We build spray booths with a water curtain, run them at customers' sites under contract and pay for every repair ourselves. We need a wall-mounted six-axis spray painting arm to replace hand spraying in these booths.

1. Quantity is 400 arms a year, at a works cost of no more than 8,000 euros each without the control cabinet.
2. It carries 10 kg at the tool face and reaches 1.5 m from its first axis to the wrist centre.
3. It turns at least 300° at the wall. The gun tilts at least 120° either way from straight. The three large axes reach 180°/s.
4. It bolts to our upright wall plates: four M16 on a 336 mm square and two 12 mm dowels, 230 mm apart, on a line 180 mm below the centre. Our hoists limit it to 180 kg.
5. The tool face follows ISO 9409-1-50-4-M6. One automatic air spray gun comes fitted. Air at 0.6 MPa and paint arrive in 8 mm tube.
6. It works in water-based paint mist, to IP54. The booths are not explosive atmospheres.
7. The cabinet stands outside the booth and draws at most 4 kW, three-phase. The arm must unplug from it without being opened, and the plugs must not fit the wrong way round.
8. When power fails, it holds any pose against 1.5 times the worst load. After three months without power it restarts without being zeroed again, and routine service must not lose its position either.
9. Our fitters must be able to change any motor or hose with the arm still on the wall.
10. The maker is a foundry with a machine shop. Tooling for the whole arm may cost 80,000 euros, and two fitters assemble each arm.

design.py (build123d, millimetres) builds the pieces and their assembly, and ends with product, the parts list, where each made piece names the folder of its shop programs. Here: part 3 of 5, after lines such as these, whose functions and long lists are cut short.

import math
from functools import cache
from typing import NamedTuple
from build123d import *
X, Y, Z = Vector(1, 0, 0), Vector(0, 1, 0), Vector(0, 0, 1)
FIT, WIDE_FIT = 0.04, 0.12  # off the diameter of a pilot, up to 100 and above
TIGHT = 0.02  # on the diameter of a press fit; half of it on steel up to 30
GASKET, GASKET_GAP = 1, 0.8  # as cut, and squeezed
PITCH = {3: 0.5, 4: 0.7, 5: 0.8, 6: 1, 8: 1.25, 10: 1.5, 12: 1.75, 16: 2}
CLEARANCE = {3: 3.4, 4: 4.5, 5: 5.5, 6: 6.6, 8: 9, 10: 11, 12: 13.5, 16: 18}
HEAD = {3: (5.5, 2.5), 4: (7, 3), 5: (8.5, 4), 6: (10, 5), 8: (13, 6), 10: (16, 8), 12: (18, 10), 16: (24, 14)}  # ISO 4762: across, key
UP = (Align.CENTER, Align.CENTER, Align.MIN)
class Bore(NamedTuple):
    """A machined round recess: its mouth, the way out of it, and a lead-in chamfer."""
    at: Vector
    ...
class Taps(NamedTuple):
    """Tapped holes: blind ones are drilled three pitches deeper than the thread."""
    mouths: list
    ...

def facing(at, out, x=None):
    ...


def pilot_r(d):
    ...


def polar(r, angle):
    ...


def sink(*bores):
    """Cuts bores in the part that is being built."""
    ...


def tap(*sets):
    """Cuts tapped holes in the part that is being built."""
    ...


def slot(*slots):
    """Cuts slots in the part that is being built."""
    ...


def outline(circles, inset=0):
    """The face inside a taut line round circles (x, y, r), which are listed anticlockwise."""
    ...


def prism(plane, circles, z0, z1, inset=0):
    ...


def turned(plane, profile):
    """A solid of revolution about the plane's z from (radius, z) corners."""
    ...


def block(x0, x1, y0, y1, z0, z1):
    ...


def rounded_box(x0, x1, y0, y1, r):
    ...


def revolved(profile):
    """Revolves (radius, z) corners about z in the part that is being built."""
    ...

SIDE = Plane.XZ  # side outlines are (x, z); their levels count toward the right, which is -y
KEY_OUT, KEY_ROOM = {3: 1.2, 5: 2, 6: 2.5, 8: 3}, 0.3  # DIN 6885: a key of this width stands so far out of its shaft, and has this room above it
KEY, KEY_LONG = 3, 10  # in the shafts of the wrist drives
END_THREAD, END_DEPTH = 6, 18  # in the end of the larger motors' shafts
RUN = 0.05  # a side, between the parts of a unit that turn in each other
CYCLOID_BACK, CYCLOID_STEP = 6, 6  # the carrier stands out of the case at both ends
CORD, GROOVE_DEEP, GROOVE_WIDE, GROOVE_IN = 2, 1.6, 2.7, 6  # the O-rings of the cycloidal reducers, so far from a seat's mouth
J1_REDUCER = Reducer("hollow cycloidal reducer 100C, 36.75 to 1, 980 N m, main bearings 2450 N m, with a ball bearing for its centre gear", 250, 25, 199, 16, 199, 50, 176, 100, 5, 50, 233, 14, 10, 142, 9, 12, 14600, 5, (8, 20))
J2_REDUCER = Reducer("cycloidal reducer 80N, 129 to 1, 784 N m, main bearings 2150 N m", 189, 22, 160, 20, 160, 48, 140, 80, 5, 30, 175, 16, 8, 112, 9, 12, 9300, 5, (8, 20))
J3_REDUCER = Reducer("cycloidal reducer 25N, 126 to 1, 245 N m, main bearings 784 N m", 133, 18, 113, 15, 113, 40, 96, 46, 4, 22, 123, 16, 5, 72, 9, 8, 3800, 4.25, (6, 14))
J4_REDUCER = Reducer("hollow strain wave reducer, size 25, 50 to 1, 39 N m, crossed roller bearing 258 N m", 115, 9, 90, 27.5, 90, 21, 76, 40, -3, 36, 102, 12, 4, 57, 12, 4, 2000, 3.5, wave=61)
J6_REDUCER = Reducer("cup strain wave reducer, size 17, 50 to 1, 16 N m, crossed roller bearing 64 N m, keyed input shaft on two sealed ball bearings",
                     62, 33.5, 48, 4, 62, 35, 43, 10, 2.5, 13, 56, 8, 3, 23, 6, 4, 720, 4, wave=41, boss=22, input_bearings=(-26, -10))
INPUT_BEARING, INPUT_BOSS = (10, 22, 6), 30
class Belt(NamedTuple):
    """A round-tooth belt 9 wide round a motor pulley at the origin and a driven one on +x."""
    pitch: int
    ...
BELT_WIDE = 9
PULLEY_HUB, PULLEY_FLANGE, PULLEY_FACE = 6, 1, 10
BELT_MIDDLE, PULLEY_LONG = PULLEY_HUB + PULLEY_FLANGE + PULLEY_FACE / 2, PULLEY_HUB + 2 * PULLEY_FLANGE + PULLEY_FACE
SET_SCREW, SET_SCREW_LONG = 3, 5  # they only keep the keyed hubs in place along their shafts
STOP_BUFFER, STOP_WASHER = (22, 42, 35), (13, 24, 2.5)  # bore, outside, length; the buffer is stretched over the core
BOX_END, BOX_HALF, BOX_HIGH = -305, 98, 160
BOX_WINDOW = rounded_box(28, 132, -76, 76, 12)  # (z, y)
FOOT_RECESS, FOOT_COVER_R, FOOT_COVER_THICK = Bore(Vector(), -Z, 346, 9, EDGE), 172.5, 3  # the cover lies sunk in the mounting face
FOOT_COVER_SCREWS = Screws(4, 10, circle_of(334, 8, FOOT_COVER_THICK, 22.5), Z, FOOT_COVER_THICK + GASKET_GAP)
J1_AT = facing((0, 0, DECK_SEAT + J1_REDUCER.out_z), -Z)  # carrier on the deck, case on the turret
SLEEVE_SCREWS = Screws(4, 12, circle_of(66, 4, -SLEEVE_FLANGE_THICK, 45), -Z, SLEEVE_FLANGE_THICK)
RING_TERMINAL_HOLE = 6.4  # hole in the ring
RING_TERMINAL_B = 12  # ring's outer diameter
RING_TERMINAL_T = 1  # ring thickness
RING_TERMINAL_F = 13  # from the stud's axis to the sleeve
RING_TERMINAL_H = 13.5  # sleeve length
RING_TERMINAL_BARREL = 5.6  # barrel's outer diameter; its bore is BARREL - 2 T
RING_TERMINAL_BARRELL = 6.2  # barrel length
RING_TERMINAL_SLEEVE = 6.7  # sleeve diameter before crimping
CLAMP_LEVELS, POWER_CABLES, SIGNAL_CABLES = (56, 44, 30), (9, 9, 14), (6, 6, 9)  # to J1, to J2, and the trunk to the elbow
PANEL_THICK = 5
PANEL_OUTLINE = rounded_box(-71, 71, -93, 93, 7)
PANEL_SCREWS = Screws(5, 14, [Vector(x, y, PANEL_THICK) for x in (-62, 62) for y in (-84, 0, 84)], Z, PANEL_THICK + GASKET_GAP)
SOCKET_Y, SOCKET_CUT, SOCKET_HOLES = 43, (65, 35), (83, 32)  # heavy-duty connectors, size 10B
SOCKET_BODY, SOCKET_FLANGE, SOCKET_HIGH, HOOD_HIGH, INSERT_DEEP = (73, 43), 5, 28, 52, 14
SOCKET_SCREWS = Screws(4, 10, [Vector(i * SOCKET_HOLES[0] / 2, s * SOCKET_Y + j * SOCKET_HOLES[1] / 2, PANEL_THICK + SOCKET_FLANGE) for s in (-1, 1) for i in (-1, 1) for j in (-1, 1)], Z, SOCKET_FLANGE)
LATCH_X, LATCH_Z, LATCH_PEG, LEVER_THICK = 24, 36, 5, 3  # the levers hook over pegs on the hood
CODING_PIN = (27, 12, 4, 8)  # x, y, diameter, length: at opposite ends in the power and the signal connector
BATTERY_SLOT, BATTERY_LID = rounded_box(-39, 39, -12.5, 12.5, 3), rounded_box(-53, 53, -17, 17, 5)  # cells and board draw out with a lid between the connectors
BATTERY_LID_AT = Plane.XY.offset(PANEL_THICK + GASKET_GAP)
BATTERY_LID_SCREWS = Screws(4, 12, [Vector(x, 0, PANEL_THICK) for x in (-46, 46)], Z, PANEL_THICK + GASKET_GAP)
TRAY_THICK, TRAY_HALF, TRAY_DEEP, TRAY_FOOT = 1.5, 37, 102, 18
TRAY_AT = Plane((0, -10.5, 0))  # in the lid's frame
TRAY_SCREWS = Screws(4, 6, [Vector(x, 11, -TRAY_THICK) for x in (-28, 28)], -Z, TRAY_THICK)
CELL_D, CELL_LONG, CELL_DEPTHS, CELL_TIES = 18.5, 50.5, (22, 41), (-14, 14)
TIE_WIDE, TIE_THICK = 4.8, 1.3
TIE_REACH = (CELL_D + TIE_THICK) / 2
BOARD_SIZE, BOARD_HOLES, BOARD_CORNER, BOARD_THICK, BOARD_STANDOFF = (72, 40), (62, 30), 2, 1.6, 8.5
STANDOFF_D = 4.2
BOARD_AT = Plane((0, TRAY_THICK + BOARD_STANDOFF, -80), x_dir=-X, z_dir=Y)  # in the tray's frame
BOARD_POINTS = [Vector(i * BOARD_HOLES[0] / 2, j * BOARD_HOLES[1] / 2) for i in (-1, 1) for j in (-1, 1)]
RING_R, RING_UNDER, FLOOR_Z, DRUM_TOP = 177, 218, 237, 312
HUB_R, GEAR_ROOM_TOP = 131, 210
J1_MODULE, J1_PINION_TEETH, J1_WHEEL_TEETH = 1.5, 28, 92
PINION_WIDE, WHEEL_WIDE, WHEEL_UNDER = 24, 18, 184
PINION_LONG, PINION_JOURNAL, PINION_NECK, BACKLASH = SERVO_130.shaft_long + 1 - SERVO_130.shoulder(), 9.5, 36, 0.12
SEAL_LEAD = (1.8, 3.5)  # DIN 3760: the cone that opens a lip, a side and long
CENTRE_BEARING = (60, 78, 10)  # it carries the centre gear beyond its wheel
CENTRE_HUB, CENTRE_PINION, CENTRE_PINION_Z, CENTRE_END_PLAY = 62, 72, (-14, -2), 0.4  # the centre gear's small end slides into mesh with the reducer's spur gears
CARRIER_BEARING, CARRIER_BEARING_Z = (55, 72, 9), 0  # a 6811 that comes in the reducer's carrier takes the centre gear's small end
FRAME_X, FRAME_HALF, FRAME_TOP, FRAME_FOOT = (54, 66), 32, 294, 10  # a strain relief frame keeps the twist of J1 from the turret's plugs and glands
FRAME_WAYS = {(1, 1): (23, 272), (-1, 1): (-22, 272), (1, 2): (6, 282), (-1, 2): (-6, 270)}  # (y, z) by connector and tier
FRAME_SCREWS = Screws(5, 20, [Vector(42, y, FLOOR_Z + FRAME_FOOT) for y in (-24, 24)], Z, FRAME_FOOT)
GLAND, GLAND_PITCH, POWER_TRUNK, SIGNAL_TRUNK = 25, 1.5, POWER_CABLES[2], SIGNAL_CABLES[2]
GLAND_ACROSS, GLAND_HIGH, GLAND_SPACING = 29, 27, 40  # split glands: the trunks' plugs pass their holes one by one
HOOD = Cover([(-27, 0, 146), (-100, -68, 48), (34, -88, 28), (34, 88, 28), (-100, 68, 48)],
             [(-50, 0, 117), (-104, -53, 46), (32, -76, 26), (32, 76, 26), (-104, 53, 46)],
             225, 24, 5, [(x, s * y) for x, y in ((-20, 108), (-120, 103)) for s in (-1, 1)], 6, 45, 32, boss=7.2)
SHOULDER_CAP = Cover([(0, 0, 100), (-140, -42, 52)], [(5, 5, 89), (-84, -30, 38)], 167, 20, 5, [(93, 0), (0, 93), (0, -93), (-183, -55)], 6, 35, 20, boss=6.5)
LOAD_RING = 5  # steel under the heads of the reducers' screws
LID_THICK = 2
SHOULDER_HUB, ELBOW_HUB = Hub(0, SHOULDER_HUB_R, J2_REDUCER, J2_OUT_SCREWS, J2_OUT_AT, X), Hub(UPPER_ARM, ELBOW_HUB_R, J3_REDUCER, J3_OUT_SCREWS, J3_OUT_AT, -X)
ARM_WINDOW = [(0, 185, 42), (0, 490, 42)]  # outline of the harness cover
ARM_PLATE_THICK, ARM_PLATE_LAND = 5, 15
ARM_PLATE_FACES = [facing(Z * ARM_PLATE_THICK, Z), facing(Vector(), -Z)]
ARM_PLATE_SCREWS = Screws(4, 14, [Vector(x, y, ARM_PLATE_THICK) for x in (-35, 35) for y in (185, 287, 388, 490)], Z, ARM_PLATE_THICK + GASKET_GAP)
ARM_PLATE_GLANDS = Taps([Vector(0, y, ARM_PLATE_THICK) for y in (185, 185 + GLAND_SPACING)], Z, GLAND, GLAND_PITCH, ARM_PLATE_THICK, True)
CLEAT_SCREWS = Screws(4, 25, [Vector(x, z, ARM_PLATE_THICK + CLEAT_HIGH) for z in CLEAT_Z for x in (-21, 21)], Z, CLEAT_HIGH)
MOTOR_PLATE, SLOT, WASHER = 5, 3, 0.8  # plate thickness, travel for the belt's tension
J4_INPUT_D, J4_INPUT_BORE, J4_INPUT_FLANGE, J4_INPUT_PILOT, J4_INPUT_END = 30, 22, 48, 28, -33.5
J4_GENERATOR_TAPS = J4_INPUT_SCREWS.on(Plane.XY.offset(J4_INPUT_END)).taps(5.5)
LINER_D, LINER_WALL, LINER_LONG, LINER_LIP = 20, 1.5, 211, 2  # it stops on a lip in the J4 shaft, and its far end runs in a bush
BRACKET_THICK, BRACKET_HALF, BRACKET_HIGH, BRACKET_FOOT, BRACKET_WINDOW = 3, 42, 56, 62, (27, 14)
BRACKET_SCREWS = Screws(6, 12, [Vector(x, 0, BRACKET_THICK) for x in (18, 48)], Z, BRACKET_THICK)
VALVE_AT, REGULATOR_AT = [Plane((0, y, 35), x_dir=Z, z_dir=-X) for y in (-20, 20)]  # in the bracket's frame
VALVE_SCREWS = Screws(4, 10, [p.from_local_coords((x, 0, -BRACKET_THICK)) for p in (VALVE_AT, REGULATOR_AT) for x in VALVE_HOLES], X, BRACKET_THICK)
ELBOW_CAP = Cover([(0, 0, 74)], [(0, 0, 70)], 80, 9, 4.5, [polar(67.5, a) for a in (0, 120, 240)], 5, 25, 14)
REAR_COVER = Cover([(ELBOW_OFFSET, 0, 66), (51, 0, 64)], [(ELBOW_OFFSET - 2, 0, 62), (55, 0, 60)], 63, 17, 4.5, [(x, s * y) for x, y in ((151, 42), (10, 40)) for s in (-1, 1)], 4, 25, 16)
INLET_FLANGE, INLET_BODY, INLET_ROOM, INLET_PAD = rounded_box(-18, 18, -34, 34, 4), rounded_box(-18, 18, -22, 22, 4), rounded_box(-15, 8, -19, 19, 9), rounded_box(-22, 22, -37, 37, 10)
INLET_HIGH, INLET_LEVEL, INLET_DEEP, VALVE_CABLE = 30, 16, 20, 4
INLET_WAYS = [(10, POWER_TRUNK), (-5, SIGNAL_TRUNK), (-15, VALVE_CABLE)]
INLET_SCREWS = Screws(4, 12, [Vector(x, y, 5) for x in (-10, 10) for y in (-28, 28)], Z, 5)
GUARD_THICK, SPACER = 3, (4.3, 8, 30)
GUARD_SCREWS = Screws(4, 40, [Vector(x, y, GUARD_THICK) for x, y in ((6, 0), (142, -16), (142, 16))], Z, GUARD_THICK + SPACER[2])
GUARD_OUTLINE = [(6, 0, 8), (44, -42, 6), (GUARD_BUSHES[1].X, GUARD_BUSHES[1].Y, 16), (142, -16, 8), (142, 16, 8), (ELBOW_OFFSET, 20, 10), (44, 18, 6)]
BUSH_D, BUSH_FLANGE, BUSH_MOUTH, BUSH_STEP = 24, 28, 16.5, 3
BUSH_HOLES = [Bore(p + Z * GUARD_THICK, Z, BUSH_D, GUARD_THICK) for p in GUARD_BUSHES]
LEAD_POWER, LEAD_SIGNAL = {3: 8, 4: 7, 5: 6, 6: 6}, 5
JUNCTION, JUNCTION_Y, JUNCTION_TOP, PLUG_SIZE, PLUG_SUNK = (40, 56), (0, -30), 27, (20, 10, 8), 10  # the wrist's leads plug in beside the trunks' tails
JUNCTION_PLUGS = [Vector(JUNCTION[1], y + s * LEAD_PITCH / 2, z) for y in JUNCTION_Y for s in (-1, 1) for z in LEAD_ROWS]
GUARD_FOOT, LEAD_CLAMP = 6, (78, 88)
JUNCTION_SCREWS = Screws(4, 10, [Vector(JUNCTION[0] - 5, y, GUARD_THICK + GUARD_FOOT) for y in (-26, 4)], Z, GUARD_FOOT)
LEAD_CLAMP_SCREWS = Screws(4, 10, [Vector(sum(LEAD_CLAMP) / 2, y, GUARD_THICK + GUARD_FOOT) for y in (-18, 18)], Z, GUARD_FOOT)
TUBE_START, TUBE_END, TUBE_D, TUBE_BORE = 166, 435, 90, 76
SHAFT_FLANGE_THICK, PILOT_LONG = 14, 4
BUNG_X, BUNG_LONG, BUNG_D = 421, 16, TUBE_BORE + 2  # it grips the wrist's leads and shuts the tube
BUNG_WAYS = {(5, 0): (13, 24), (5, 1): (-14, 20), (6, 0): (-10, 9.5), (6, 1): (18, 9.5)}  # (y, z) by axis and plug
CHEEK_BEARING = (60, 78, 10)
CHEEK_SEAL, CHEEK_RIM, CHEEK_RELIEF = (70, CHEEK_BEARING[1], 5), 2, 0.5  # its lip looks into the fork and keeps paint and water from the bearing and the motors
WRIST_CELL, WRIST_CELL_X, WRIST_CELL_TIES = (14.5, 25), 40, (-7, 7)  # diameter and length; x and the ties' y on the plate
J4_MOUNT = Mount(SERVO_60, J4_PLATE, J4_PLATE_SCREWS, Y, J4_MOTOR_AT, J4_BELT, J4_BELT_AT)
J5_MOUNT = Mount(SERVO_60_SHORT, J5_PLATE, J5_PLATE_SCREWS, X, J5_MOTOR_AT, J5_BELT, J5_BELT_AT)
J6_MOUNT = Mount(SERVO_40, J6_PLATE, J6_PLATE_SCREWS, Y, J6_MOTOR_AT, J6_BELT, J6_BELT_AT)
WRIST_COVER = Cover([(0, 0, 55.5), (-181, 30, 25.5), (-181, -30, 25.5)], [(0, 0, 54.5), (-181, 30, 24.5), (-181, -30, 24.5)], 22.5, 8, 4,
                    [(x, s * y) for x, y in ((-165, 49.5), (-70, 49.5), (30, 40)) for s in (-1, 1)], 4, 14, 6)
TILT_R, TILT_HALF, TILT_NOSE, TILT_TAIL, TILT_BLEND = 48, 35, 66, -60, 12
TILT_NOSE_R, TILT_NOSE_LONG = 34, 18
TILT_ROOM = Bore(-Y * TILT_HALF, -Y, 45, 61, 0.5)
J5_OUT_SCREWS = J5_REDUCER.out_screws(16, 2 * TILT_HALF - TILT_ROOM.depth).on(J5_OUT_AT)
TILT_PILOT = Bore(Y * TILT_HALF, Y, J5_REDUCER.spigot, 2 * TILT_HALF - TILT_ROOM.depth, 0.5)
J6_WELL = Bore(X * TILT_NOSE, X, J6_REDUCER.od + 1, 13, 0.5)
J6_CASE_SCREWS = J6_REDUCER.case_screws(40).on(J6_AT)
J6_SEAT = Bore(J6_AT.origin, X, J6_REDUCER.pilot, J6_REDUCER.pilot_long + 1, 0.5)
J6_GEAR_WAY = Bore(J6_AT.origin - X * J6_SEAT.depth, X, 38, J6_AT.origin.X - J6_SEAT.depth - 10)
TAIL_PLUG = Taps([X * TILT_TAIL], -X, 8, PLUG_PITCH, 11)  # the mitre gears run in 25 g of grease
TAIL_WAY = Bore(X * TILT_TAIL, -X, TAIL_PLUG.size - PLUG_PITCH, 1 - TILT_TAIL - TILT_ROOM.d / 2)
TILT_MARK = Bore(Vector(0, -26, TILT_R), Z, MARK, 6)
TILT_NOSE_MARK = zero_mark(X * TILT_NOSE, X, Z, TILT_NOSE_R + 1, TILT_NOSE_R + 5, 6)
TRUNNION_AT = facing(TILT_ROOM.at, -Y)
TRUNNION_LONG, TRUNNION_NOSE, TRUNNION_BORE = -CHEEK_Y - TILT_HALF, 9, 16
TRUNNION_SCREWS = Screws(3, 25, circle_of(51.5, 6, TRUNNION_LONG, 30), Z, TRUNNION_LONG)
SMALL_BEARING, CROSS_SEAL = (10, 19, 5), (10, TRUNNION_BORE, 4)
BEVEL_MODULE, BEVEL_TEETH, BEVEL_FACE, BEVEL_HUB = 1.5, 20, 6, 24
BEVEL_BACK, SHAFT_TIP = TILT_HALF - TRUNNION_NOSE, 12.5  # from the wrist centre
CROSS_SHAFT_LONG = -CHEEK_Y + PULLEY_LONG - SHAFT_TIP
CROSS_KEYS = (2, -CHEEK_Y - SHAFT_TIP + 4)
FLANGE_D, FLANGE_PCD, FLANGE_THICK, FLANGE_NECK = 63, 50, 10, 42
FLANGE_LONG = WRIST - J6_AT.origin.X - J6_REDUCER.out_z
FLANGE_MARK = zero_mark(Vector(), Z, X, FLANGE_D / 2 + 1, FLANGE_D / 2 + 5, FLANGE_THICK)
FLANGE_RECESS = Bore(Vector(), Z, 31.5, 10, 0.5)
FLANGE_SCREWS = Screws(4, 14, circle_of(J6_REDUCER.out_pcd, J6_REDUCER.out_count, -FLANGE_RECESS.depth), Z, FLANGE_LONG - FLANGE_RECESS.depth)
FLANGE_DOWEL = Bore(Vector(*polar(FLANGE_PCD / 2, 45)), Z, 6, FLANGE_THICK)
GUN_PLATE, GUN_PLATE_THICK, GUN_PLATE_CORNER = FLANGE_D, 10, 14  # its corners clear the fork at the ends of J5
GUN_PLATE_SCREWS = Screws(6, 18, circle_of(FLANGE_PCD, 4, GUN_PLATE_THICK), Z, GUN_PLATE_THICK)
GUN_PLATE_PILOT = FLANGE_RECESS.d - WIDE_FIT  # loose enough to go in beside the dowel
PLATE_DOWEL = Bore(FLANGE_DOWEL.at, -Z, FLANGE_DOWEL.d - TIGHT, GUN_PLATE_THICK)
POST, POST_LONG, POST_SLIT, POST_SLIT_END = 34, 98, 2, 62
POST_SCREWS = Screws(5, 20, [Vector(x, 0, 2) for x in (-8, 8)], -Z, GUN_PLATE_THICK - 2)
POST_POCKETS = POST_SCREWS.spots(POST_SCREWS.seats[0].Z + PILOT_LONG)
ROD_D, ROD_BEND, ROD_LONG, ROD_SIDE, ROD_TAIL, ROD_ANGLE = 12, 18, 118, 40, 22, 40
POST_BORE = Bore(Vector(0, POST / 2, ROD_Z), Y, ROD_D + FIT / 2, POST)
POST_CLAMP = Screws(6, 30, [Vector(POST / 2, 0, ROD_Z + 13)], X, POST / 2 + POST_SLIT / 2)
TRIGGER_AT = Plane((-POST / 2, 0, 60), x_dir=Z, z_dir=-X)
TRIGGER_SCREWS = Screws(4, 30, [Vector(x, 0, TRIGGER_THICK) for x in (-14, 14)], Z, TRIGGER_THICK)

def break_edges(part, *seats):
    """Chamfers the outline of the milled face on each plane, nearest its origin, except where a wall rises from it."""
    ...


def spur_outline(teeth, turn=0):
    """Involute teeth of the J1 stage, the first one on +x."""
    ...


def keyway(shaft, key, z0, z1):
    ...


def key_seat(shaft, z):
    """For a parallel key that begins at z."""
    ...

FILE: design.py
def liner_bush_profile():
    r, rim, bore, mouth, top = (BUSH_D + 4 * TIGHT) / 2, BUSH_FLANGE / 2, LINER_D / 2 + 0.1, BUSH_MOUTH / 2, 2 * BUSH_STEP
    return [(bore + 0.8, -BUSH_STEP), (rim, -BUSH_STEP), (rim, 0), (r, 0), (r, top - 0.5), (r - 0.5, top), (mouth + 2.5, top), (mouth, top - 2.5), (mouth, BUSH_STEP), (bore, BUSH_STEP), (bore, 0.8 - BUSH_STEP)]


def make_liner_bush():  # its lip keeps the leads off the liner's edge
    with BuildPart() as bush:
        revolved(liner_bush_profile())
    return bush.part


def trunnion_profile():
    pilot, journal, seat, wide, step = pilot_r(TILT_ROOM.d), (CHEEK_BEARING[0] + TIGHT) / 2, (SMALL_BEARING[1] - TIGHT / 2) / 2, SMALL_BEARING[2], TRUNNION_LONG - CHEEK_BEARING[2]
    collar, shoulder = CHEEK_SEAL[0] / 2, journal + 2.5
    return [(seat + 0.3, -TRUNNION_NOSE), (pilot - 0.5, -TRUNNION_NOSE), (pilot, 0.5 - TRUNNION_NOSE), (pilot, 0), (collar - SEAL_LEAD[0], 0), (collar, SEAL_LEAD[1]), (collar, step - CHEEK_RELIEF),
            (shoulder, step - CHEEK_RELIEF), (shoulder, step), (journal, step), (journal, TRUNNION_LONG - 0.5), (journal - 0.5, TRUNNION_LONG),
            (seat + 0.3, TRUNNION_LONG), (seat, TRUNNION_LONG - 0.3), (seat, TRUNNION_LONG - wide), (TRUNNION_BORE / 2, TRUNNION_LONG - wide), (TRUNNION_BORE / 2, wide - TRUNNION_NOSE), (seat, wide - TRUNNION_NOSE), (seat, 0.3 - TRUNNION_NOSE)]


def make_trunnion():
    with BuildPart() as trunnion:
        revolved(trunnion_profile())
        sink(*TRUNNION_SCREWS.holes())
    return trunnion.part


def cross_shaft_profile():
    r = SMALL_BEARING[0] / 2
    return [(0, 0), (r - 0.4, 0), (r, 0.4), (r, CROSS_SHAFT_LONG - 0.4), (r - 0.4, CROSS_SHAFT_LONG), (0, CROSS_SHAFT_LONG)]


def make_cross_shaft():  # ground to j5; the gear's thrust goes from its hub straight into the inner bearing
    with BuildPart() as shaft:
        revolved(cross_shaft_profile())
        slot(*[key_seat(SMALL_BEARING[0], z) for z in CROSS_KEYS])
    return shaft.part


def tool_flange_profile():
    r, neck, recess, hole = FLANGE_D / 2, FLANGE_NECK / 2, FLANGE_RECESS.d / 2, J6_REDUCER.spigot / 2 + FIT / 2
    return [(hole + 0.5, -FLANGE_LONG), (neck, -FLANGE_LONG), (neck, -FLANGE_THICK), (r - 0.5, -FLANGE_THICK), (r, 0.5 - FLANGE_THICK), (r, -0.5), (r - 0.5, 0),
            (recess + 0.5, 0), (recess, -0.5), (recess, -FLANGE_RECESS.depth), (hole, -FLANGE_RECESS.depth), (hole, 0.5 - FLANGE_LONG)]


def make_tool_flange():  # ISO 9409-1-50-4-M6
    with BuildPart() as flange:
        revolved(tool_flange_profile())
        sink(*FLANGE_SCREWS.holes(), FLANGE_DOWEL)
        slot(FLANGE_MARK)
        tap(GUN_PLATE_SCREWS.taps(FLANGE_THICK))
    return flange.part


# ================================================================ milled and bent pieces
def tilt_outline():
    """The tilting body from the side: a drum round J5, with a tail and a neck."""
    with BuildSketch() as side:
        Circle(TILT_R)
        with Locations(((TILT_TAIL + TILT_NOSE) / 2, 0)):
            Rectangle(TILT_NOSE - TILT_TAIL, 2 * TILT_HALF)
        fillet([v for v in side.vertices() if abs(abs(v.Y) - TILT_HALF) < 0.01 and v.X < TILT_R], TILT_BLEND)
    return side.sketch.face()


def make_tilting_body():
    with BuildPart() as body:
        extrude(SIDE * tilt_outline(), amount=TILT_HALF, both=True)
        with BuildSketch(Plane.YZ.offset(TILT_NOSE)):  # round nose
            Circle(2 * TILT_HALF)
            Circle(TILT_NOSE_R, mode=Mode.SUBTRACT)
        extrude(amount=-TILT_NOSE_LONG, mode=Mode.SUBTRACT)
        sink(TILT_ROOM, TILT_PILOT, J6_WELL, J6_SEAT, J6_GEAR_WAY, TAIL_WAY, TILT_MARK, *J5_OUT_SCREWS.holes())
        slot(TILT_NOSE_MARK)
        tap(TRUNNION_SCREWS.on(TRUNNION_AT).taps(), J6_CASE_SCREWS.taps(), TAIL_PLUG)
    return body.part


def make_gun_plate():  # fits ISO 9409-1-50-4-M6
    with BuildPart() as plate:
        with BuildSketch():
            RectangleRounded(GUN_PLATE, GUN_PLATE, GUN_PLATE_CORNER)
        extrude(amount=GUN_PLATE_THICK)
        r = GUN_PLATE_PILOT / 2
        revolved([(0, 0), (r, 0), (r, -PILOT_LONG), (0, -PILOT_LONG)])
        sink(*GUN_PLATE_SCREWS.holes(), *POST_SCREWS.holes(), *POST_POCKETS, PLATE_DOWEL)
    return plate.part


def make_gun_post():
    with BuildPart() as post:
        add(block(-POST / 2, POST / 2, -POST / 2, POST / 2, GUN_PLATE_THICK, GUN_PLATE_THICK + POST_LONG))
        sink(POST_BORE, *POST_CLAMP.holes())
        add(block(-POST_SLIT / 2, POST_SLIT / 2, -POST, POST, POST_SLIT_END, GUN_PLATE_THICK + POST_LONG), mode=Mode.SUBTRACT)
        tap(POST_SCREWS.taps(), POST_CLAMP.taps(POST - POST_CLAMP.grip), TRIGGER_SCREWS.on(TRIGGER_AT).taps())
    return post.part


def make_gun_rod():
    with BuildPart() as rod:
        with BuildLine() as path:
            FilletPolyline((0, 0, ROD_TAIL), (0, 0, -ROD_SIDE), (ROD_LONG, 0, -ROD_SIDE), radius=ROD_BEND)
        with BuildSketch(Plane.XY.offset(ROD_TAIL)):
            Circle(ROD_D / 2)
        sweep(path=path.line)
    return rod.part


# ================================================================ sheet pieces and gaskets
def pierced(outer, *openings):
    """A face with openings, each given as an outline of circles."""
    return Face(outer.outer_wire(), [outline(circles).outer_wire() for circles in openings])


def holes_for(*sets):
    return [[(p.X, p.Y, CLEARANCE[s.size] / 2)] for s in sets for p in s.seats]


def plate(face, thick, *taps):
    with BuildPart() as piece:
        extrude(face, amount=thick, dir=Z)
        if taps:
            tap(*taps)
    return piece.part


def panel_face():
    cuts = [rounded_box(-SOCKET_CUT[0] / 2, SOCKET_CUT[0] / 2, y - SOCKET_CUT[1] / 2, y + SOCKET_CUT[1] / 2, 2) for y in (-SOCKET_Y, SOCKET_Y)]  # for size 10B housings
    return pierced(outline(PANEL_OUTLINE), *cuts, BATTERY_SLOT, *holes_for(PANEL_SCREWS))


def panel_taps():
    return [SOCKET_SCREWS.taps(PANEL_THICK), BATTERY_LID_SCREWS.on(BATTERY_LID_AT).taps(PANEL_THICK)]


def make_connector_panel():
    return plate(panel_face(), PANEL_THICK, *panel_taps())


def battery_lid_face():
    return pierced(outline(BATTERY_LID), *holes_for(BATTERY_LID_SCREWS))


def battery_lid_taps():
    return TRAY_SCREWS.on(TRAY_AT).taps(PANEL_THICK)


def make_battery_lid():
    return plate(battery_lid_face(), PANEL_THICK, battery_lid_taps())


def foot_cover_face(*openings):
    return pierced(outline([(0, 0, FOOT_COVER_R)]), *openings, *holes_for(FOOT_COVER_SCREWS))


def make_foot_cover():
    return plate(foot_cover_face(), FOOT_COVER_THICK)


def load_ring_face(reducer):
    return pierced(outline([(0, 0, reducer.out_pcd / 2 + 12)]), [(0, 0, reducer.out_pcd / 2 - 12)], *holes_for(reducer.out_screws(0, 0)))


def make_j2_load_ring():
    return plate(load_ring_face(J2_REDUCER), LOAD_RING)


def make_j3_load_ring():
    return plate(load_ring_face(J3_REDUCER), LOAD_RING)


def guard_face(under=0):
    """The holes of the bushes are cut under size, and then reamed."""
    return pierced(outline(GUARD_OUTLINE), *[[(b.at.X, b.at.Y, (b.d - under) / 2)] for b in BUSH_HOLES], *holes_for(GUARD_SCREWS))


def guard_taps():
    return [screws.taps(GUARD_THICK) for screws in (JUNCTION_SCREWS, LEAD_CLAMP_SCREWS)]


def make_belt_guard():
    return plate(guard_face(), GUARD_THICK, *guard_taps())


def arm_plate_face():
    return pierced(outline(ARM_WINDOW), *holes_for(ARM_PLATE_SCREWS))


def arm_plate_taps():
    return [ARM_PLATE_GLANDS, CLEAT_SCREWS.taps(ARM_PLATE_THICK)]


def make_harness_cover():
    with BuildPart() as cover:
        extrude(arm_plate_face(), amount=ARM_PLATE_THICK, dir=Z)
        break_edges(cover, *ARM_PLATE_FACES)
        tap(*arm_plate_taps())
    return cover.part


def lid_face(hub):
    return pierced(outline([(0, 0, hub.r - 6)]), *holes_for(hub.lid_screws()))


def make_shoulder_lid():
    return plate(lid_face(SHOULDER_HUB), LID_THICK)


def make_elbow_lid():
    return plate(lid_face(ELBOW_HUB), LID_THICK)


def motor_plate_face(mount):
    """A pilot hole for the motor, and slots along the belt for its tension."""
    slots = [[(p.X + s * mount.slide.X * SLOT / 2, p.Y + s * mount.slide.Y * SLOT / 2, CLEARANCE[mount.screws.size] / 2) for s in (-1, 1)] for p in mount.screws.seats]
    if mount is J5_MOUNT:  # for the ties of the wrist's cell
        slots += [[(WRIST_CELL_X + side * (WRIST_CELL[0] + TIE_THICK) / 2, y + s * 1.5, 1.25) for s in (-1, 1)] for y in WRIST_CELL_TIES for side in (-1, 1)]
    return pierced(outline(mount.outline), [(0, 0, mount.servo.pilot / 2 + 0.15)], *slots)


def motor_plate(mount):
    return plate(motor_plate_face(mount), MOTOR_PLATE, mount.motor_screws().taps(MOTOR_PLATE))


def make_j4_motor_plate():
    return motor_plate(J4_MOUNT)


def make_j5_motor_plate():
    return motor_plate(J5_MOUNT)


def make_j6_motor_plate():
    return motor_plate(J6_MOUNT)


def angle_section(thick, first, second):
    """An L of sheet with its outer corner on the origin, bent at a radius of one thickness."""
    with BuildSketch() as section:
        Polygon((0, 0), (first, 0), (first, thick), (thick, thick), (thick, second), (0, second), align=None)
        fillet([v for v in section.vertices() if v.X == v.Y == 0], 2 * thick)
        fillet([v for v in section.vertices() if abs(v.X - thick) + abs(v.Y - thick) < 0.01], thick)
    return section.sketch.face()


def tray_openings():
    """In the tray's web, as (x, depth): slots for the cell ties and holes for the standoffs."""
    slots = [[(x + s * 1.5, depth, 1.25) for s in (-1, 1)] for x in CELL_TIES for depth in (CELL_DEPTHS[0] - TIE_REACH, CELL_DEPTHS[1] + TIE_REACH)]
    return slots + [[(p.X, -BOARD_AT.from_local_coords(p).Z, STANDOFF_D / 2)] for p in BOARD_POINTS]


def make_cell_tray():
    with BuildPart() as tray:
        extrude(Plane((0, 0, 0), x_dir=Y, z_dir=-X) * angle_section(TRAY_THICK, TRAY_FOOT, TRAY_DEEP), amount=TRAY_HALF, both=True)
        add([prism(facing((0, 0, 0), Y), opening, 0, TRAY_THICK) for opening in tray_openings()], mode=Mode.SUBTRACT)
        sink(*TRAY_SCREWS.holes())
    return tray.part


def bracket_windows():
    """As (y, z) in the upright: the outlets of valve and regulator pass here."""
    (long, wide) = BRACKET_WINDOW
    return [[(at.origin.Y + s * (long - wide) / 2, at.origin.Z, wide / 2) for s in (-1, 1)] for at in (VALVE_AT, REGULATOR_AT)]


def make_valve_bracket():
    with BuildPart() as bracket:
        extrude(SIDE * angle_section(BRACKET_THICK, BRACKET_FOOT, BRACKET_HIGH), amount=BRACKET_HALF, both=True)
        add([prism(Plane.YZ, window, 0, BRACKET_THICK) for window in bracket_windows()], mode=Mode.SUBTRACT)
        sink(*BRACKET_SCREWS.holes(), *VALVE_SCREWS.holes())
    return bracket.part


def cover_gasket_face(cover):
    """The rim of a cover, with an ear round each screw."""
    with BuildSketch() as gasket:
        add(outline(cover.low, 0.5))
        add(outline(cover.low, cover.wall + 1), mode=Mode.SUBTRACT)
        with Locations(*cover.points):
            Circle(cover.scallop())
            Circle(CLEARANCE[cover.size] / 2, mode=Mode.SUBTRACT)
        add(outline(cover.low, 0.5), mode=Mode.INTERSECT)
    return gasket.sketch.face()


def panel_gasket_face():
    return pierced(outline(PANEL_OUTLINE), [(z - BOX_HIGH / 2, y, r) for z, y, r in BOX_WINDOW], *holes_for(PANEL_SCREWS))


def harness_gasket_face():
    return pierced(outline(ARM_WINDOW), [(x, z, r - ARM_PLATE_LAND) for x, z, r in ARM_WINDOW], *holes_for(ARM_PLATE_SCREWS))


def battery_gasket_face():
    return pierced(outline(BATTERY_LID), BATTERY_SLOT, *holes_for(BATTERY_LID_SCREWS))


def foot_gasket_face():
    return foot_cover_face([(0, 0, FOOT_COVER_R - 12)])


def make_battery_gasket():
    return plate(battery_gasket_face(), GASKET)


def make_foot_gasket():
    return plate(foot_gasket_face(), GASKET)


def make_hood_gasket():
    return plate(cover_gasket_face(HOOD), GASKET)


def make_shoulder_gasket():
    return plate(cover_gasket_face(SHOULDER_CAP), GASKET)


def make_elbow_gasket():
    return plate(cover_gasket_face(ELBOW_CAP), GASKET)


def make_rear_gasket():
    return plate(cover_gasket_face(REAR_COVER), GASKET)


def make_wrist_gasket():
    return plate(cover_gasket_face(WRIST_COVER), GASKET)


def make_panel_gasket():
    return plate(panel_gasket_face(), GASKET)


def make_harness_gasket():
    return plate(harness_gasket_face(), GASKET)


def make_battery_board():
    edge = outline(rounded_box(-BOARD_SIZE[0] / 2, BOARD_SIZE[0] / 2, -BOARD_SIZE[1] / 2, BOARD_SIZE[1] / 2, BOARD_CORNER))
    return plate(pierced(edge, *[[(p.X, p.Y, 1.6)] for p in BOARD_POINTS]), BOARD_THICK)


# ================================================================ bought pieces
def lathed(profile):
    with BuildPart() as piece:
        revolved(profile)
    return piece.part


def ring_profile(bore, outside, z0, z1):
    return [(bore / 2, z0), (outside / 2, z0), (outside / 2, z1), (bore / 2, z1)]


def hexagon(across, z0, z1):
    return Solid.extrude(Face(Wire.make_polygon([(*polar(across / math.sqrt(3), 60 * k), z0) for k in range(6)])), Z * (z1 - z0))


def keyed(profile, key, z0, z1):
    """A turned fastener with a hexagon socket."""
    with BuildPart() as piece:
        revolved(profile)
        add(hexagon(key, z0, z1), mode=Mode.SUBTRACT)
    return piece.part


@cache
def make_cap_screw(d, length):
    r, (across, key) = d / 2, HEAD[d]
    return keyed([(0, -length), (r - 0.1 * d, -length), (r, 0.1 * d - length), (r, 0), (across / 2, 0), (across / 2, 0.9 * d), (across / 2 - 0.1 * d, d), (0, d)], key, 0.45 * d, d)


def make_countersunk_screw(d, length):
    return keyed([(0, -length), (0.4 * d, -length), (d / 2, 0.1 * d - length), (d / 2, -0.62 * d), (1.12 * d, 0), (0, 0)], 4, -0.44 * d, 0)


def make_set_screw(d, length):
    return keyed([(0, -length), (0.4 * d, -length), (d / 2, 0.1 * d - length), (d / 2, 0), (0, 0)], d / 2, -0.39 * length, 0)


def make_screw_plug(d):
    return keyed([(0, -8), (d / 2, -8), (d / 2, 0), (d / 2 + 2, 0), (d / 2 + 2, 3), (0, 3)], d / 2, -2, 3)


def make_washer(bore, outside, thick):
    return lathed(ring_profile(bore, outside, 0, thick))


def make_dowel(d, length):
    return lathed([(0, 0), (0.4 * d, 0), (d / 2, 0.1 * d), (d / 2, length - 0.1 * d), (0.4 * d, length), (0, length)])


def make_diamond_pin(d, length):
    """A round shank, and a head that bears on two lands and is relieved along x, toward the pilot."""
    head = (d - FIT) / 2
    with BuildPart() as pin:
        revolved([(0, 0), (0.4 * d, 0), (d / 2, 0.1 * d), (d / 2, length / 2), (head, length / 2), (head, length - 0.1 * d), (0.4 * d, length), (0, length)])
        with BuildSketch(Plane.XY.offset(length / 2)):
            Circle(d)
            Polygon((0.4 * d, 0), (0, 0.75 * d), (-0.4 * d, 0), (0, -0.75 * d), mode=Mode.SUBTRACT)
        extrude(amount=length / 2, mode=Mode.SUBTRACT)
    return pin.part


def make_key():
    with BuildPart() as key:
        with BuildSketch():
            SlotOverall(KEY_LONG, KEY)
        extrude(amount=KEY)
    return key.part


def make_standoff():
    return lathed(ring_profile(3, STANDOFF_D, 0, BOARD_STANDOFF + TRAY_THICK))


def make_stop_buffer():
    return lathed(ring_profile(*STOP_BUFFER[:2], 0, STOP_BUFFER[2]))


def make_bearing_ring(size, outer):
    bore, outside, wide = size
    race = (bore + 0.32 * (outside - bore)) / 2
    track, r, edge = (race + RUN, outside / 2, -0.3) if outer else (race, bore / 2, 0.3)
    return lathed([(track, 0), (r + edge, 0), (r, 0.3), (r, wide - 0.3), (r + edge, wide), (track, wide)])


def make_shaft_seal(size):
    """The air side lies on z = 0."""
    r, room, w = size[0] / 2, (size[1] - size[0]) / 2, size[2]
    case = [(0.93, 0), (1, 0.1), (1, 0.9), (0.93, 1), (0.74, 1), (0.74, 0.28)]
    lip = [(0.3, 0.28), (0.26, 0.45), (0.38, 0.65), (0.3, 0.95), (0.23, 0.95), (0, 0.72), (0.2, 0.28), (0.22, 0)]
    return lathed([(r + a * room, b * w) for a, b in case] + [(r + a * w, b * w) for a, b in lip])


def rotor_profile(servo, gap=0):
    """Journal, magnets, brake disc and encoder disc; with a gap, the room that they turn in."""
    long, journal, tail = servo.length, servo.shaft / 2 + 3 + min(gap, RUN), servo.shaft / 2 + min(gap, RUN)
    corners = [(0, servo.shoulder()), (journal, servo.shoulder())]
    for r, z0, z1, before in ((0.25, -0.12, -0.52, journal), (0.33, -0.69, -0.72, tail), (0.25, -0.88, -0.9, tail)):
        corners += [(before, z0 * long + gap), (r * servo.frame + gap, z0 * long + gap), (r * servo.frame + gap, z1 * long - gap), (tail, z1 * long - gap)]
    return corners[:-1] + [(0, corners[-1][1])]


def servo_shell(servo, z0, z1, plug):
    """A length of the motor's housing, its corners cut away for the screws, with its plug."""
    corner = servo.pcd - HEAD[servo.screw][0] - 1
    with BuildPart() as shell:
        with BuildSketch(Plane.XY.offset(z0)):
            Rectangle(servo.frame, servo.frame)
            Rectangle(corner, corner, rotation=45, mode=Mode.INTERSECT)
        extrude(amount=z1 - z0)
        with Locations(servo.plug(plug)):
            Box(*servo.plug_size())
    return shell.part


@cache
def make_servo_stator(servo):
    with BuildPart() as stator:
        with BuildSketch():
            Rectangle(servo.frame, servo.frame)
            Circle(servo.pcd / 2 + 1.15 * servo.screw, mode=Mode.INTERSECT)
        extrude(amount=-servo.flange)
        Cylinder(pilot_r(servo.pilot), servo.pilot_high, align=UP)
        add(servo_shell(servo, -0.6 * servo.length, -servo.flange, 0))
        add(turned(Plane.XY, rotor_profile(servo, 0.2)), mode=Mode.SUBTRACT)
        sink(*servo.screws(0).holes())
    return stator.part


@cache
def make_servo_brake(servo):
    with BuildPart() as brake:
        add(servo_shell(servo, -0.82 * servo.length, -0.6 * servo.length, 1))
        add(turned(Plane.XY, rotor_profile(servo, 0.2)), mode=Mode.SUBTRACT)
    return brake.part


@cache
def make_servo_encoder(servo):
    r, end = 0.38 * servo.frame, -servo.length
    with BuildPart() as encoder:
        revolved([(0, end), (r - 3, end), (r, end + 3), (r, 0.82 * end), (0, 0.82 * end)])
        add(turned(Plane.XY, rotor_profile(servo, 0.2)), mode=Mode.SUBTRACT)
    return encoder.part


def shaft_end_tap(servo):
    return Taps([Z * servo.shaft_long], Z, END_THREAD, PITCH[END_THREAD], END_DEPTH, True)


@cache
def make_servo_rotor(servo):
    r, end = servo.shaft / 2, servo.shaft_long
    with BuildPart() as rotor:
        revolved([(0, end), (r - 0.5, end), (r, end - 0.5), (r, servo.shoulder()), *rotor_profile(servo)[1:]])
        add(block(r - 2, r + KEY_OUT[servo.key], -servo.key / 2, servo.key / 2, servo.shoulder() + 3, end - (7 if servo.end_tapped() else 2)))
        if servo.end_tapped():
            tap(shaft_end_tap(servo))
    return rotor.part


def make_main_bearing(reducer):
    return lathed(ring_profile(reducer.out_d - 2 * reducer.race, reducer.out_d + 2 * reducer.race, 0, 2 * reducer.race))


def make_input_bearing(size=INPUT_BEARING):
    return lathed(ring_profile(size[0] + 2 * RUN, size[1], 0, size[2]))


def input_bearing_seats(reducer):
    return [Bore(Z * z, -Z, *INPUT_BEARING[1:]) for z in reducer.input_bearings]


def make_reducer_seal(reducer):
    """Its lip is drawn free, a little smaller than the output that it runs on."""
    r, s, z = reducer.out_d / 2, reducer.race, reducer.seal_z()
    section = [(1, 0), (1, 1.5), (0.2, 1.5), (0.2, 1), (-0.12, 0.45), (0.2, 0), (0.45, 0), (0.45, 1.05), (0.7, 1.05), (0.7, 0)]
    return lathed([(r + a * s, z + b * s) for a, b in section])


def case_ring_at(reducer):
    """Radius and level of the O-ring on a case's pilot, which keeps the grease in."""
    return reducer.pilot / 2 - GROOVE_DEEP + CORD / 2, -GROOVE_IN


def sleeve_ring_at():
    """The same for the O-ring in the bore of the J1 output, round the cable sleeve."""
    return J1_REDUCER.bore / 2 + GROOVE_DEEP - CORD / 2, J1_REDUCER.out_z + J1_REDUCER.spigot_high - GROOVE_IN


def groove(r, z):
    return turned(Plane.XY, ring_profile(2 * r - CORD, 2 * r + CORD, z - GROOVE_WIDE / 2, z + GROOVE_WIDE / 2))


def make_o_ring(r, z, cord=CORD):
    with BuildPart() as ring:
        with Locations((0, 0, z)):
            Torus(r, cord / 2)
    return ring.part


def make_reducer_case(reducer):
    front, pilot, rim, top, back = pilot_r(reducer.front), pilot_r(reducer.pilot), reducer.od / 2, reducer.case_top(), -reducer.pilot_long
    room = reducer.out_d / 2 + RUN
    hub = [(reducer.bore / 2, back - reducer.boss), (INPUT_BOSS / 2, back - reducer.boss), (INPUT_BOSS / 2, back)] if reducer.boss else [(reducer.bore / 2, back)]
    rear = [(room, back)] if reducer.cycloidal() else [(room, back + 2), (reducer.bore / 2, back + 2), *hub]
    flange = [(rim, 0), (rim, reducer.flange), (front, reducer.flange)] if reducer.front < reducer.od else [(front, 0)]
    with BuildPart() as case:
        revolved([*rear, (pilot - 0.5, back), (pilot, back + 0.5), (pilot, 0), *flange, (front, top - 0.2), (front - 0.2, top), (room, top)])
        seats = [(z, z + 2 * reducer.race) for z in reducer.bearing_levels()] + [(reducer.seal_z(), top)]
        add([turned(Plane.XY, ring_profile(reducer.out_d, reducer.out_d + 2 * reducer.race, *seat)) for seat in seats], mode=Mode.SUBTRACT)
        if reducer.cycloidal():
            add(groove(*case_ring_at(reducer)), mode=Mode.SUBTRACT)
        sink(*reducer.case_screws(0).holes(), *input_bearing_seats(reducer))
    return case.part

def wave_generator(reducer, gap=0):
    """The disc of a strain wave reducer's input, or with a gap its room."""
    return turned(Plane.XY, ring_profile(0, reducer.wave + 2 * gap, 4 - reducer.pilot_long - gap, 9 - reducer.pilot_long + gap))


def output_taps(reducer):
    return [reducer.out_taps()] + [SLEEVE_SCREWS.on(facing(Z * (reducer.out_z + reducer.spigot_high), -Z)).taps()._replace(through=True)] * (reducer is J1_REDUCER)


def make_reducer_output(reducer):
    r, spigot, top, back = reducer.out_d / 2, reducer.spigot / 2, reducer.out_z + reducer.spigot_high, -reducer.pilot_long
    rear = [(0, back - CYCLOID_BACK), (0.83 * r, back - CYCLOID_BACK), (0.83 * r, back), (r, back)] if reducer.cycloidal() else [(0, back + 2.2), (r, back + 2.2)]
    with BuildPart() as output:
        revolved([*rear, (r, reducer.out_z), (spigot - FIT / 2 * (top > reducer.out_z), reducer.out_z), (spigot - FIT / 2 * (top > reducer.out_z), top), (0, top)])
        end = top if "hollow" in reducer.name else reducer.out_z - 5
        sink(Bore(Z * (back - CYCLOID_BACK), -Z, reducer.bore, end - back + CYCLOID_BACK), *input_bearing_seats(reducer), *[reducer.pin_hole() for _ in reducer.pin[:1]])
        add([turned(Plane.XY, ring_profile(reducer.out_d - 2 * (reducer.race + RUN), reducer.out_d + 1, z - RUN, z + 2 * reducer.race + RUN)) for z in reducer.bearing_levels()], mode=Mode.SUBTRACT)
        if reducer is J1_REDUCER:  # room for the centre gear and its bearing
            add([turned(Plane.XY, ring_profile(0, CENTRE_PINION + 2 * RUN, back - CYCLOID_BACK, CARRIER_BEARING_Z)), groove(*sleeve_ring_at())], mode=Mode.SUBTRACT)
            sink(Bore(Z * CARRIER_BEARING_Z, -Z, *CARRIER_BEARING[1:]))
        if not reducer.cycloidal():
            add(wave_generator(reducer, 0.2), mode=Mode.SUBTRACT)
        tap(*output_taps(reducer))
    return output.part


def centre_gear_hub():
    top, bore, hub, tip, (back, end) = J1_AT.origin.Z - WHEEL_UNDER, J1_REDUCER.bore / 2, CENTRE_HUB / 2, CENTRE_PINION / 2, CENTRE_PINION_Z
    journal, shoulder = CARRIER_BEARING[0] / 2, CARRIER_BEARING_Z - CENTRE_END_PLAY
    nose = shoulder + CARRIER_BEARING[2] - 0.5
    return [(bore, top), (hub, top), (hub, back), (tip, back), (tip, end - 1), (tip - 1, end), (journal + 2, end), (journal + 2, shoulder), (journal, shoulder), (journal, nose - 1), (journal - 0.5, nose), (bore, nose)]


def make_centre_gear():
    with BuildPart() as gear:
        extrude(Plane.XY.offset(J1_AT.origin.Z - WHEEL_UNDER) * pierced(spur_outline(J1_WHEEL_TEETH, 180 / J1_WHEEL_TEETH), [(0, 0, J1_REDUCER.bore / 2)]), amount=WHEEL_WIDE, dir=-Z)
        revolved(centre_gear_hub())
        bore, journal, wheel, shoulder = J1_REDUCER.bore / 2, (CENTRE_BEARING[0] + TIGHT) / 2, J1_AT.origin.Z - WHEEL_UNDER - WHEEL_WIDE, J1_AT.origin.Z - GEAR_ROOM_TOP
        end = shoulder - CENTRE_BEARING[2]
        revolved([(bore, end), (journal - 0.5, end), (journal, end + 1), (journal, shoulder), (journal + 2.5, shoulder), (journal + 2.5, wheel), (bore, wheel)])
    return gear.part


def make_input_gear(gear):
    """In the motor's frame: a sleeve on the keyed shaft, and a stem with the teeth that reach into the reducer."""
    servo, sleeve, tip = gear.servo, gear.seal[0] / 2, gear.reducer.bore / 2 - 0.5
    back = gear.reach - gear.reducer.pilot_long - CYCLOID_BACK - 2
    end, seat = gear.reach + gear.reducer.out_z - 8, gear.seat_z()
    with BuildPart() as piece:
        revolved([(servo.shaft / 2, servo.shoulder()), (sleeve, servo.shoulder()), (sleeve, back - 2), (sleeve - 1, back), (tip - 2, back), (tip - 2, end - 12), (tip, end - 12), (tip, end), (5.5, end), (5.5, seat),
                  (3.3, seat), (3.3, servo.shaft_long + 1), (servo.shaft / 2, servo.shaft_long + 1)])
        add(keyway(servo.shaft, servo.key, 0, servo.shaft_long - 2), mode=Mode.SUBTRACT)
    return piece.part


def make_hollow_wave_generator():
    with BuildPart() as generator:
        add(wave_generator(J4_REDUCER))
        Cylinder(J4_REDUCER.bore / 2 - RUN, J4_REDUCER.out_z + J4_REDUCER.spigot_high - 1, align=UP)
        revolved([(0, 0), (0, J4_INPUT_END), (J4_INPUT_FLANGE / 2, J4_INPUT_END), (J4_INPUT_FLANGE / 2, J4_INPUT_END + 5.5), (J4_REDUCER.bore / 2 - RUN, J4_INPUT_END + 5.5), (J4_REDUCER.bore / 2 - RUN, 0)])
        sink(Bore(Z * J4_INPUT_END, -Z, J4_INPUT_PILOT, 60))
        tap(J4_GENERATOR_TAPS)
    return generator.part


def make_wave_generator(reducer, shoulder, tip):
    """With a keyed input shaft, whose hub goes from the tip to the shoulder."""
    r, collar, end = INPUT_BEARING[0] / 2, reducer.bore / 2 - RUN, max(reducer.input_bearings[1] + INPUT_BEARING[2], 9 - reducer.pilot_long)
    with BuildPart() as generator:
        revolved([(0, tip), (r - 0.4, tip), (r, tip + 0.4), (r, shoulder), (collar, shoulder), (collar, shoulder + 0.8), (r, shoulder + 0.8), (r, end), (0, end)])
        add(wave_generator(reducer))
        add(block(r - 2, r + KEY_OUT[KEY], -KEY / 2, KEY / 2, shoulder - 1 - KEY_LONG, shoulder - 1))
    return generator.part


def make_belt(belt):
    land, tip = -0.12 * belt.pitch, -0.5 * belt.pitch
    tooth = [(-0.33, land), (-0.16, tip), (0.16, tip), (0.33, land)]
    inside = Wire.make_polygon([belt.point((k + 0.5 + u) * belt.pitch, h) for k in range(belt.teeth) for u, h in tooth])
    back = outline([(x, 0, r + 0.26 * belt.pitch) for x, r in zip((0, belt.centres()), belt.radii())])
    with BuildPart() as loop:
        extrude(Face(back.outer_wire(), [inside]), amount=BELT_WIDE / 2, both=True)
    return loop.part


def hub_tap(bore, z, r):
    """A quarter turn from the keyway."""
    return Taps([Vector(0, r, z)], Y, SET_SCREW, PITCH[SET_SCREW], r - bore / 2 + 1, True)


class Pulley(NamedTuple):
    """The motor's pulley (0) has two flanges. The driven one (1) has no outer flange, so the slack belt slides on."""
    belt: Belt
    k: int
    bore: float
    key: float
    hub: bool = True

    def teeth(self):
        return (self.belt.small, self.belt.large)[self.k]

    def tap(self):
        return hub_tap(self.bore, PULLEY_HUB / 2, self.bore / 2 + SET_SCREW_LONG) if self.hub else hub_tap(self.bore, BELT_MIDDLE, self.belt.radii()[self.k])


def make_pulley(pulley, turn=0):
    """The end of its hub is on z = 0."""
    belt, k, bore, teeth = pulley.belt, pulley.k, pulley.bore, pulley.teeth()
    r, hub, face = belt.radii()[k], bore / 2 + SET_SCREW_LONG, PULLEY_HUB + PULLEY_FLANGE
    land, root = r - 0.12 * belt.pitch, r - 0.54 * belt.pitch
    groove = [(-0.37, land), (-0.21, root), (0.21, root), (0.37, land)]
    with BuildPart() as wheel:
        with BuildSketch(Plane.XY.offset(face)):
            Polygon(*[polar(radius, turn + belt.phase(k) + 360 * (n + u) / teeth) for n in range(teeth) for u, radius in groove], align=None)
        extrude(amount=PULLEY_FACE)
        for z in (PULLEY_HUB, face + PULLEY_FACE)[:2 - k]:
            revolved(ring_profile(0, 2 * r + 4, z, z + PULLEY_FLANGE))
        if pulley.hub:
            revolved([(0, 0), (bore / 2 + 1.3, 0), (bore / 2 + 1.3, 0.5), (hub, 0.5), (hub, PULLEY_HUB), (0, PULLEY_HUB)])
        sink(Bore(Vector(), -Z, bore, PULLEY_LONG))
        add(keyway(bore, pulley.key, 0, PULLEY_LONG), mode=Mode.SUBTRACT)
        tap(pulley.tap())
    return wheel.part


def bevel_tap():
    return hub_tap(SMALL_BEARING[0], BEVEL_BACK - 4, BEVEL_HUB / 2)


def make_bevel_gear():
    """A mitre gear with the apex of its cone on the origin."""
    r, m, s = BEVEL_MODULE * BEVEL_TEETH / 2, BEVEL_MODULE, math.sqrt(0.5)
    cone, toe = r / s, 1 - BEVEL_FACE * s / r
    base = cone * math.cos(math.radians(20))
    involute = lambda radius: math.tan(a := math.acos(min(1, base / radius))) - a
    half = lambda h: math.degrees(((math.pi * m - 3 * BACKLASH) / 4 / cone + involute(cone) - involute(cone + h)) / s)
    flank = [(side, h * m) for side in (-1, 1) for h in (-1.25, -0.5, 0.25, 1)[::-side]]
    heel = lambda h: (r + h * s, r - h * s)
    star = lambda z: Wire.make_polygon([(*polar(heel(h)[0] * z / heel(h)[1], 360 * k / BEVEL_TEETH + side * half(h)), z) for k in range(BEVEL_TEETH) for side, h in flank])
    (root_r, root_z), (tip_r, tip_z) = heel(-1.25 * m), heel(1.2 * m)
    with BuildPart() as gear:
        add(Solid.make_loft([star(toe * tip_z - 1), star(root_z + 1)], ruled=True))
        add(turned(Plane.XY, [(0, toe * root_z + 0.2), (toe * root_r - 0.2, toe * root_z + 0.2), (toe * tip_r, toe * tip_z), (tip_r, tip_z), (root_r - 0.5, root_z + 0.5), (0, root_z + 0.5)]), mode=Mode.INTERSECT)
        revolved([(0, root_z), (BEVEL_HUB / 2, root_z), (BEVEL_HUB / 2, BEVEL_BACK - 0.5), (6.3, BEVEL_BACK - 0.5), (6.3, BEVEL_BACK), (0, BEVEL_BACK)])
        sink(Bore(Z * BEVEL_BACK, Z, SMALL_BEARING[0], BEVEL_BACK))
        add(keyway(SMALL_BEARING[0], KEY, 0, BEVEL_BACK), mode=Mode.SUBTRACT)
        tap(bevel_tap())
    return gear.part


def make_gland(cable):
    """Its halves are drawn as one."""
    across, high, r = GLAND_ACROSS, GLAND_HIGH, GLAND / 2
    with BuildPart() as gland:
        revolved([(0, -8), (r, -8), (r, high / 2), (r + 1, high / 2), (r + 1, high - 4), (r - 1.5, high), (0, high)])
        add([hexagon(across, 0, 0.2 * high), hexagon(across, 0.4 * high, 0.7 * high)])
        sink(Bore(Z * high, Z, cable, high + 8))
    return gland.part


def make_harness_inlet():
    """Its halves and grommets are drawn as one. The trunks end in it, and their tails go on into the housing."""
    with BuildPart() as inlet:
        add([prism(Plane.XY, INLET_FLANGE, 0, INLET_SCREWS.grip), prism(Plane.XY, INLET_BODY, 0, INLET_HIGH)])
        fillet(inlet.faces().sort_by(Axis.Z)[-1].edges(), 3)
        add(prism(Plane.XY, INLET_ROOM, 0, INLET_HIGH - 3), mode=Mode.SUBTRACT)
        sink(*[Bore(Vector(20, y, INLET_LEVEL), X, d, 20) for y, d in INLET_WAYS], *INLET_SCREWS.holes())
    return inlet.part


def plug_shape(gap=0):
    """A plug that points along -x, with a rib that keys it; with a gap, its socket."""
    long, wide, high = PLUG_SIZE
    return block(-PLUG_SUNK, long - PLUG_SUNK, -wide / 2 - gap, wide / 2 + gap, -high / 2 - gap, high / 2 + gap).fuse(block(-PLUG_SUNK, 0, 1 - gap, 3 + gap, -high / 2 - 0.6 - gap, 0))


def make_lead_plug():
    with BuildPart() as plug:
        add(plug_shape())
    return plug.part


def make_plug_block():
    with BuildPart() as plugs:
        add([block(*JUNCTION, JUNCTION_Y[1] - 13, JUNCTION_Y[0] + 13, GUARD_THICK, JUNCTION_TOP), block(JUNCTION[0] - 10, JUNCTION[0], -31, 9, GUARD_THICK, GUARD_THICK + GUARD_FOOT)])
        add([Pos(p) * plug_shape(RUN) for p in JUNCTION_PLUGS], mode=Mode.SUBTRACT)
        sink(*JUNCTION_SCREWS.holes())
    return plugs.part


def lead_size(j, k):
    """Of a motor's power lead (0) or its encoder lead (1)."""
    return LEAD_SIGNAL if k else LEAD_POWER[j]


def make_lead_clamp():
    """Its halves and grommets are drawn as one, closed on the leads."""
    with BuildPart() as clamp:
        add([block(*LEAD_CLAMP, -13, 13, GUARD_THICK, JUNCTION_TOP), block(*LEAD_CLAMP, -23, 23, GUARD_THICK, GUARD_THICK + GUARD_FOOT)])
        sink(*[Bore(Vector(LEAD_CLAMP[1], p.Y, p.Z), X, lead_size(5, n % 2), LEAD_CLAMP[1] - LEAD_CLAMP[0]) for n, p in enumerate(JUNCTION_PLUGS[:4])], *LEAD_CLAMP_SCREWS.holes())
    return clamp.part


def make_tube_bung():
    with BuildPart() as bung:
        revolved([(0, 0), (TUBE_BORE / 2 - 1, 0), (BUNG_D / 2, 4), (BUNG_D / 2, BUNG_LONG), (0, BUNG_LONG)])
        sink(*[Bore(Vector(*p), -Z, lead_size(*lead), BUNG_LONG) for lead, p in BUNG_WAYS.items()])
    return bung.part


def cable_size(socket, tier):
    return (POWER_CABLES if socket > 0 else SIGNAL_CABLES)[tier]


def make_turret_clamp():
    """Its halves and grommets are drawn as one, closed on the cables."""
    near, far = FRAME_X
    with BuildPart() as clamp:
        add([prism(Plane.YZ, rounded_box(-FRAME_HALF, FRAME_HALF, FLOOR_Z + 5, FRAME_TOP, 3), near, far), block(near - 20, near - 5, -FRAME_HALF, FRAME_HALF, FLOOR_Z, FLOOR_Z + FRAME_FOOT),
             block(near - 7, near, -FRAME_HALF + 3, FRAME_HALF - 3, FLOOR_Z + 5, FLOOR_Z + 2 * FRAME_FOOT)])
        sink(*[Bore(Vector(far, *p), X, cable_size(*cable), far - near) for cable, p in FRAME_WAYS.items()], *FRAME_SCREWS.holes())
    return clamp.part


def coding_pin(end, gap=0):
    x, y, d, long = CODING_PIN
    return Solid.make_cylinder(d / 2 + gap, long + gap, Plane((end * x, y, SOCKET_HIGH)))


def latch_pegs():
    half = SOCKET_BODY[1] / 2 + LEVER_THICK
    return [prism(SIDE, [(s * LATCH_X, LATCH_Z, LATCH_PEG / 2)], -half, half) for s in (-1, 1)]


def make_socket(end):
    """A bulkhead housing with its insert, coding pin and locking levers."""
    (long, wide), (x, y) = SOCKET_BODY, SOCKET_HOLES
    with BuildPart() as socket:
        add([prism(Plane.XY, rounded_box(-x / 2 - 5, x / 2 + 5, -wide / 2, wide / 2, 4), 0, SOCKET_SCREWS.grip), prism(Plane.XY, rounded_box(-long / 2, long / 2, -wide / 2, wide / 2, 4), 0, SOCKET_HIGH),
             prism(Plane.XY, rounded_box(-SOCKET_CUT[0] / 2, SOCKET_CUT[0] / 2, -SOCKET_CUT[1] / 2, SOCKET_CUT[1] / 2, 2.5), -INSERT_DEEP, 0, 0.5)])
        add([prism(SIDE, [(s * 20, 16, 5), (s * LATCH_X, LATCH_Z, 6)], side * wide / 2, side * (wide / 2 + LEVER_THICK)) for s in (-1, 1) for side in (-1, 1)])
        add(latch_pegs(), mode=Mode.SUBTRACT)
        add(coding_pin(end))
        sink(*[Bore(Vector(i * x / 2, j * y / 2), -Z, CLEARANCE[4], SOCKET_SCREWS.grip) for i in (-1, 1) for j in (-1, 1)])
    return socket.part


def make_connector_hood(end):
    long, wide = SOCKET_BODY
    top, seam = SOCKET_HIGH + HOOD_HIGH, rounded_box(-long / 2, long / 2, -wide / 2, wide / 2, 4)
    with BuildPart() as hood:
        loft([Plane.XY.offset(SOCKET_HIGH) * outline(seam), Plane.XY.offset(top - 14) * outline(seam, 0.8), Plane.XY.offset(top) * outline(rounded_box(-24, 24, -18, 18, 4))], ruled=True)
        add([hexagon(30, top, top + 7), turned(Plane.XY, [(0, top), (14, top), (14, top + 20), (10, top + 24), (0, top + 24)])])
        add(latch_pegs())
        add(coding_pin(end, 0.1), mode=Mode.SUBTRACT)
    return hood.part


def make_ring_terminal_terminal():
    with BuildPart() as terminal:
        with BuildSketch():
            Circle(RING_TERMINAL_B / 2)
            with Locations((RING_TERMINAL_F / 2 - 0.1, 0)):
                Rectangle(RING_TERMINAL_F - 0.2, 0.85 * RING_TERMINAL_BARREL)  # the neck, which runs into the barrel
            Circle(RING_TERMINAL_HOLE / 2, mode=Mode.SUBTRACT)
        extrude(amount=RING_TERMINAL_T)
        with BuildSketch(Plane.YZ.offset(RING_TERMINAL_F - 0.8)):
            with Locations((0, RING_TERMINAL_BARREL / 2)):
                Circle(RING_TERMINAL_BARREL / 2)
                Circle(RING_TERMINAL_BARREL / 2 - RING_TERMINAL_T, mode=Mode.SUBTRACT)
        extrude(amount=RING_TERMINAL_BARRELL)
    return terminal.part


def make_ring_terminal_sleeve():
    with BuildPart() as sleeve:
        with BuildSketch(Plane.YZ.offset(RING_TERMINAL_F)):
            with Locations((0, RING_TERMINAL_BARREL / 2)):
                Circle(RING_TERMINAL_SLEEVE / 2)
                Circle(RING_TERMINAL_BARREL / 2 + 0.03, mode=Mode.SUBTRACT)
        extrude(amount=RING_TERMINAL_H)
        fillet(sleeve.edges().filter_by(GeomType.CIRCLE).group_by(Axis.X)[-1].sort_by(SortBy.RADIUS)[-1], 0.2)
    return sleeve.part


def make_cell(d=CELL_D, long=CELL_LONG):
    return lathed([(0, -long / 2), (d / 2, -long / 2), (d / 2, long / 2 - 1.5), (3, long / 2 - 1.5), (3, long / 2), (0, long / 2)])
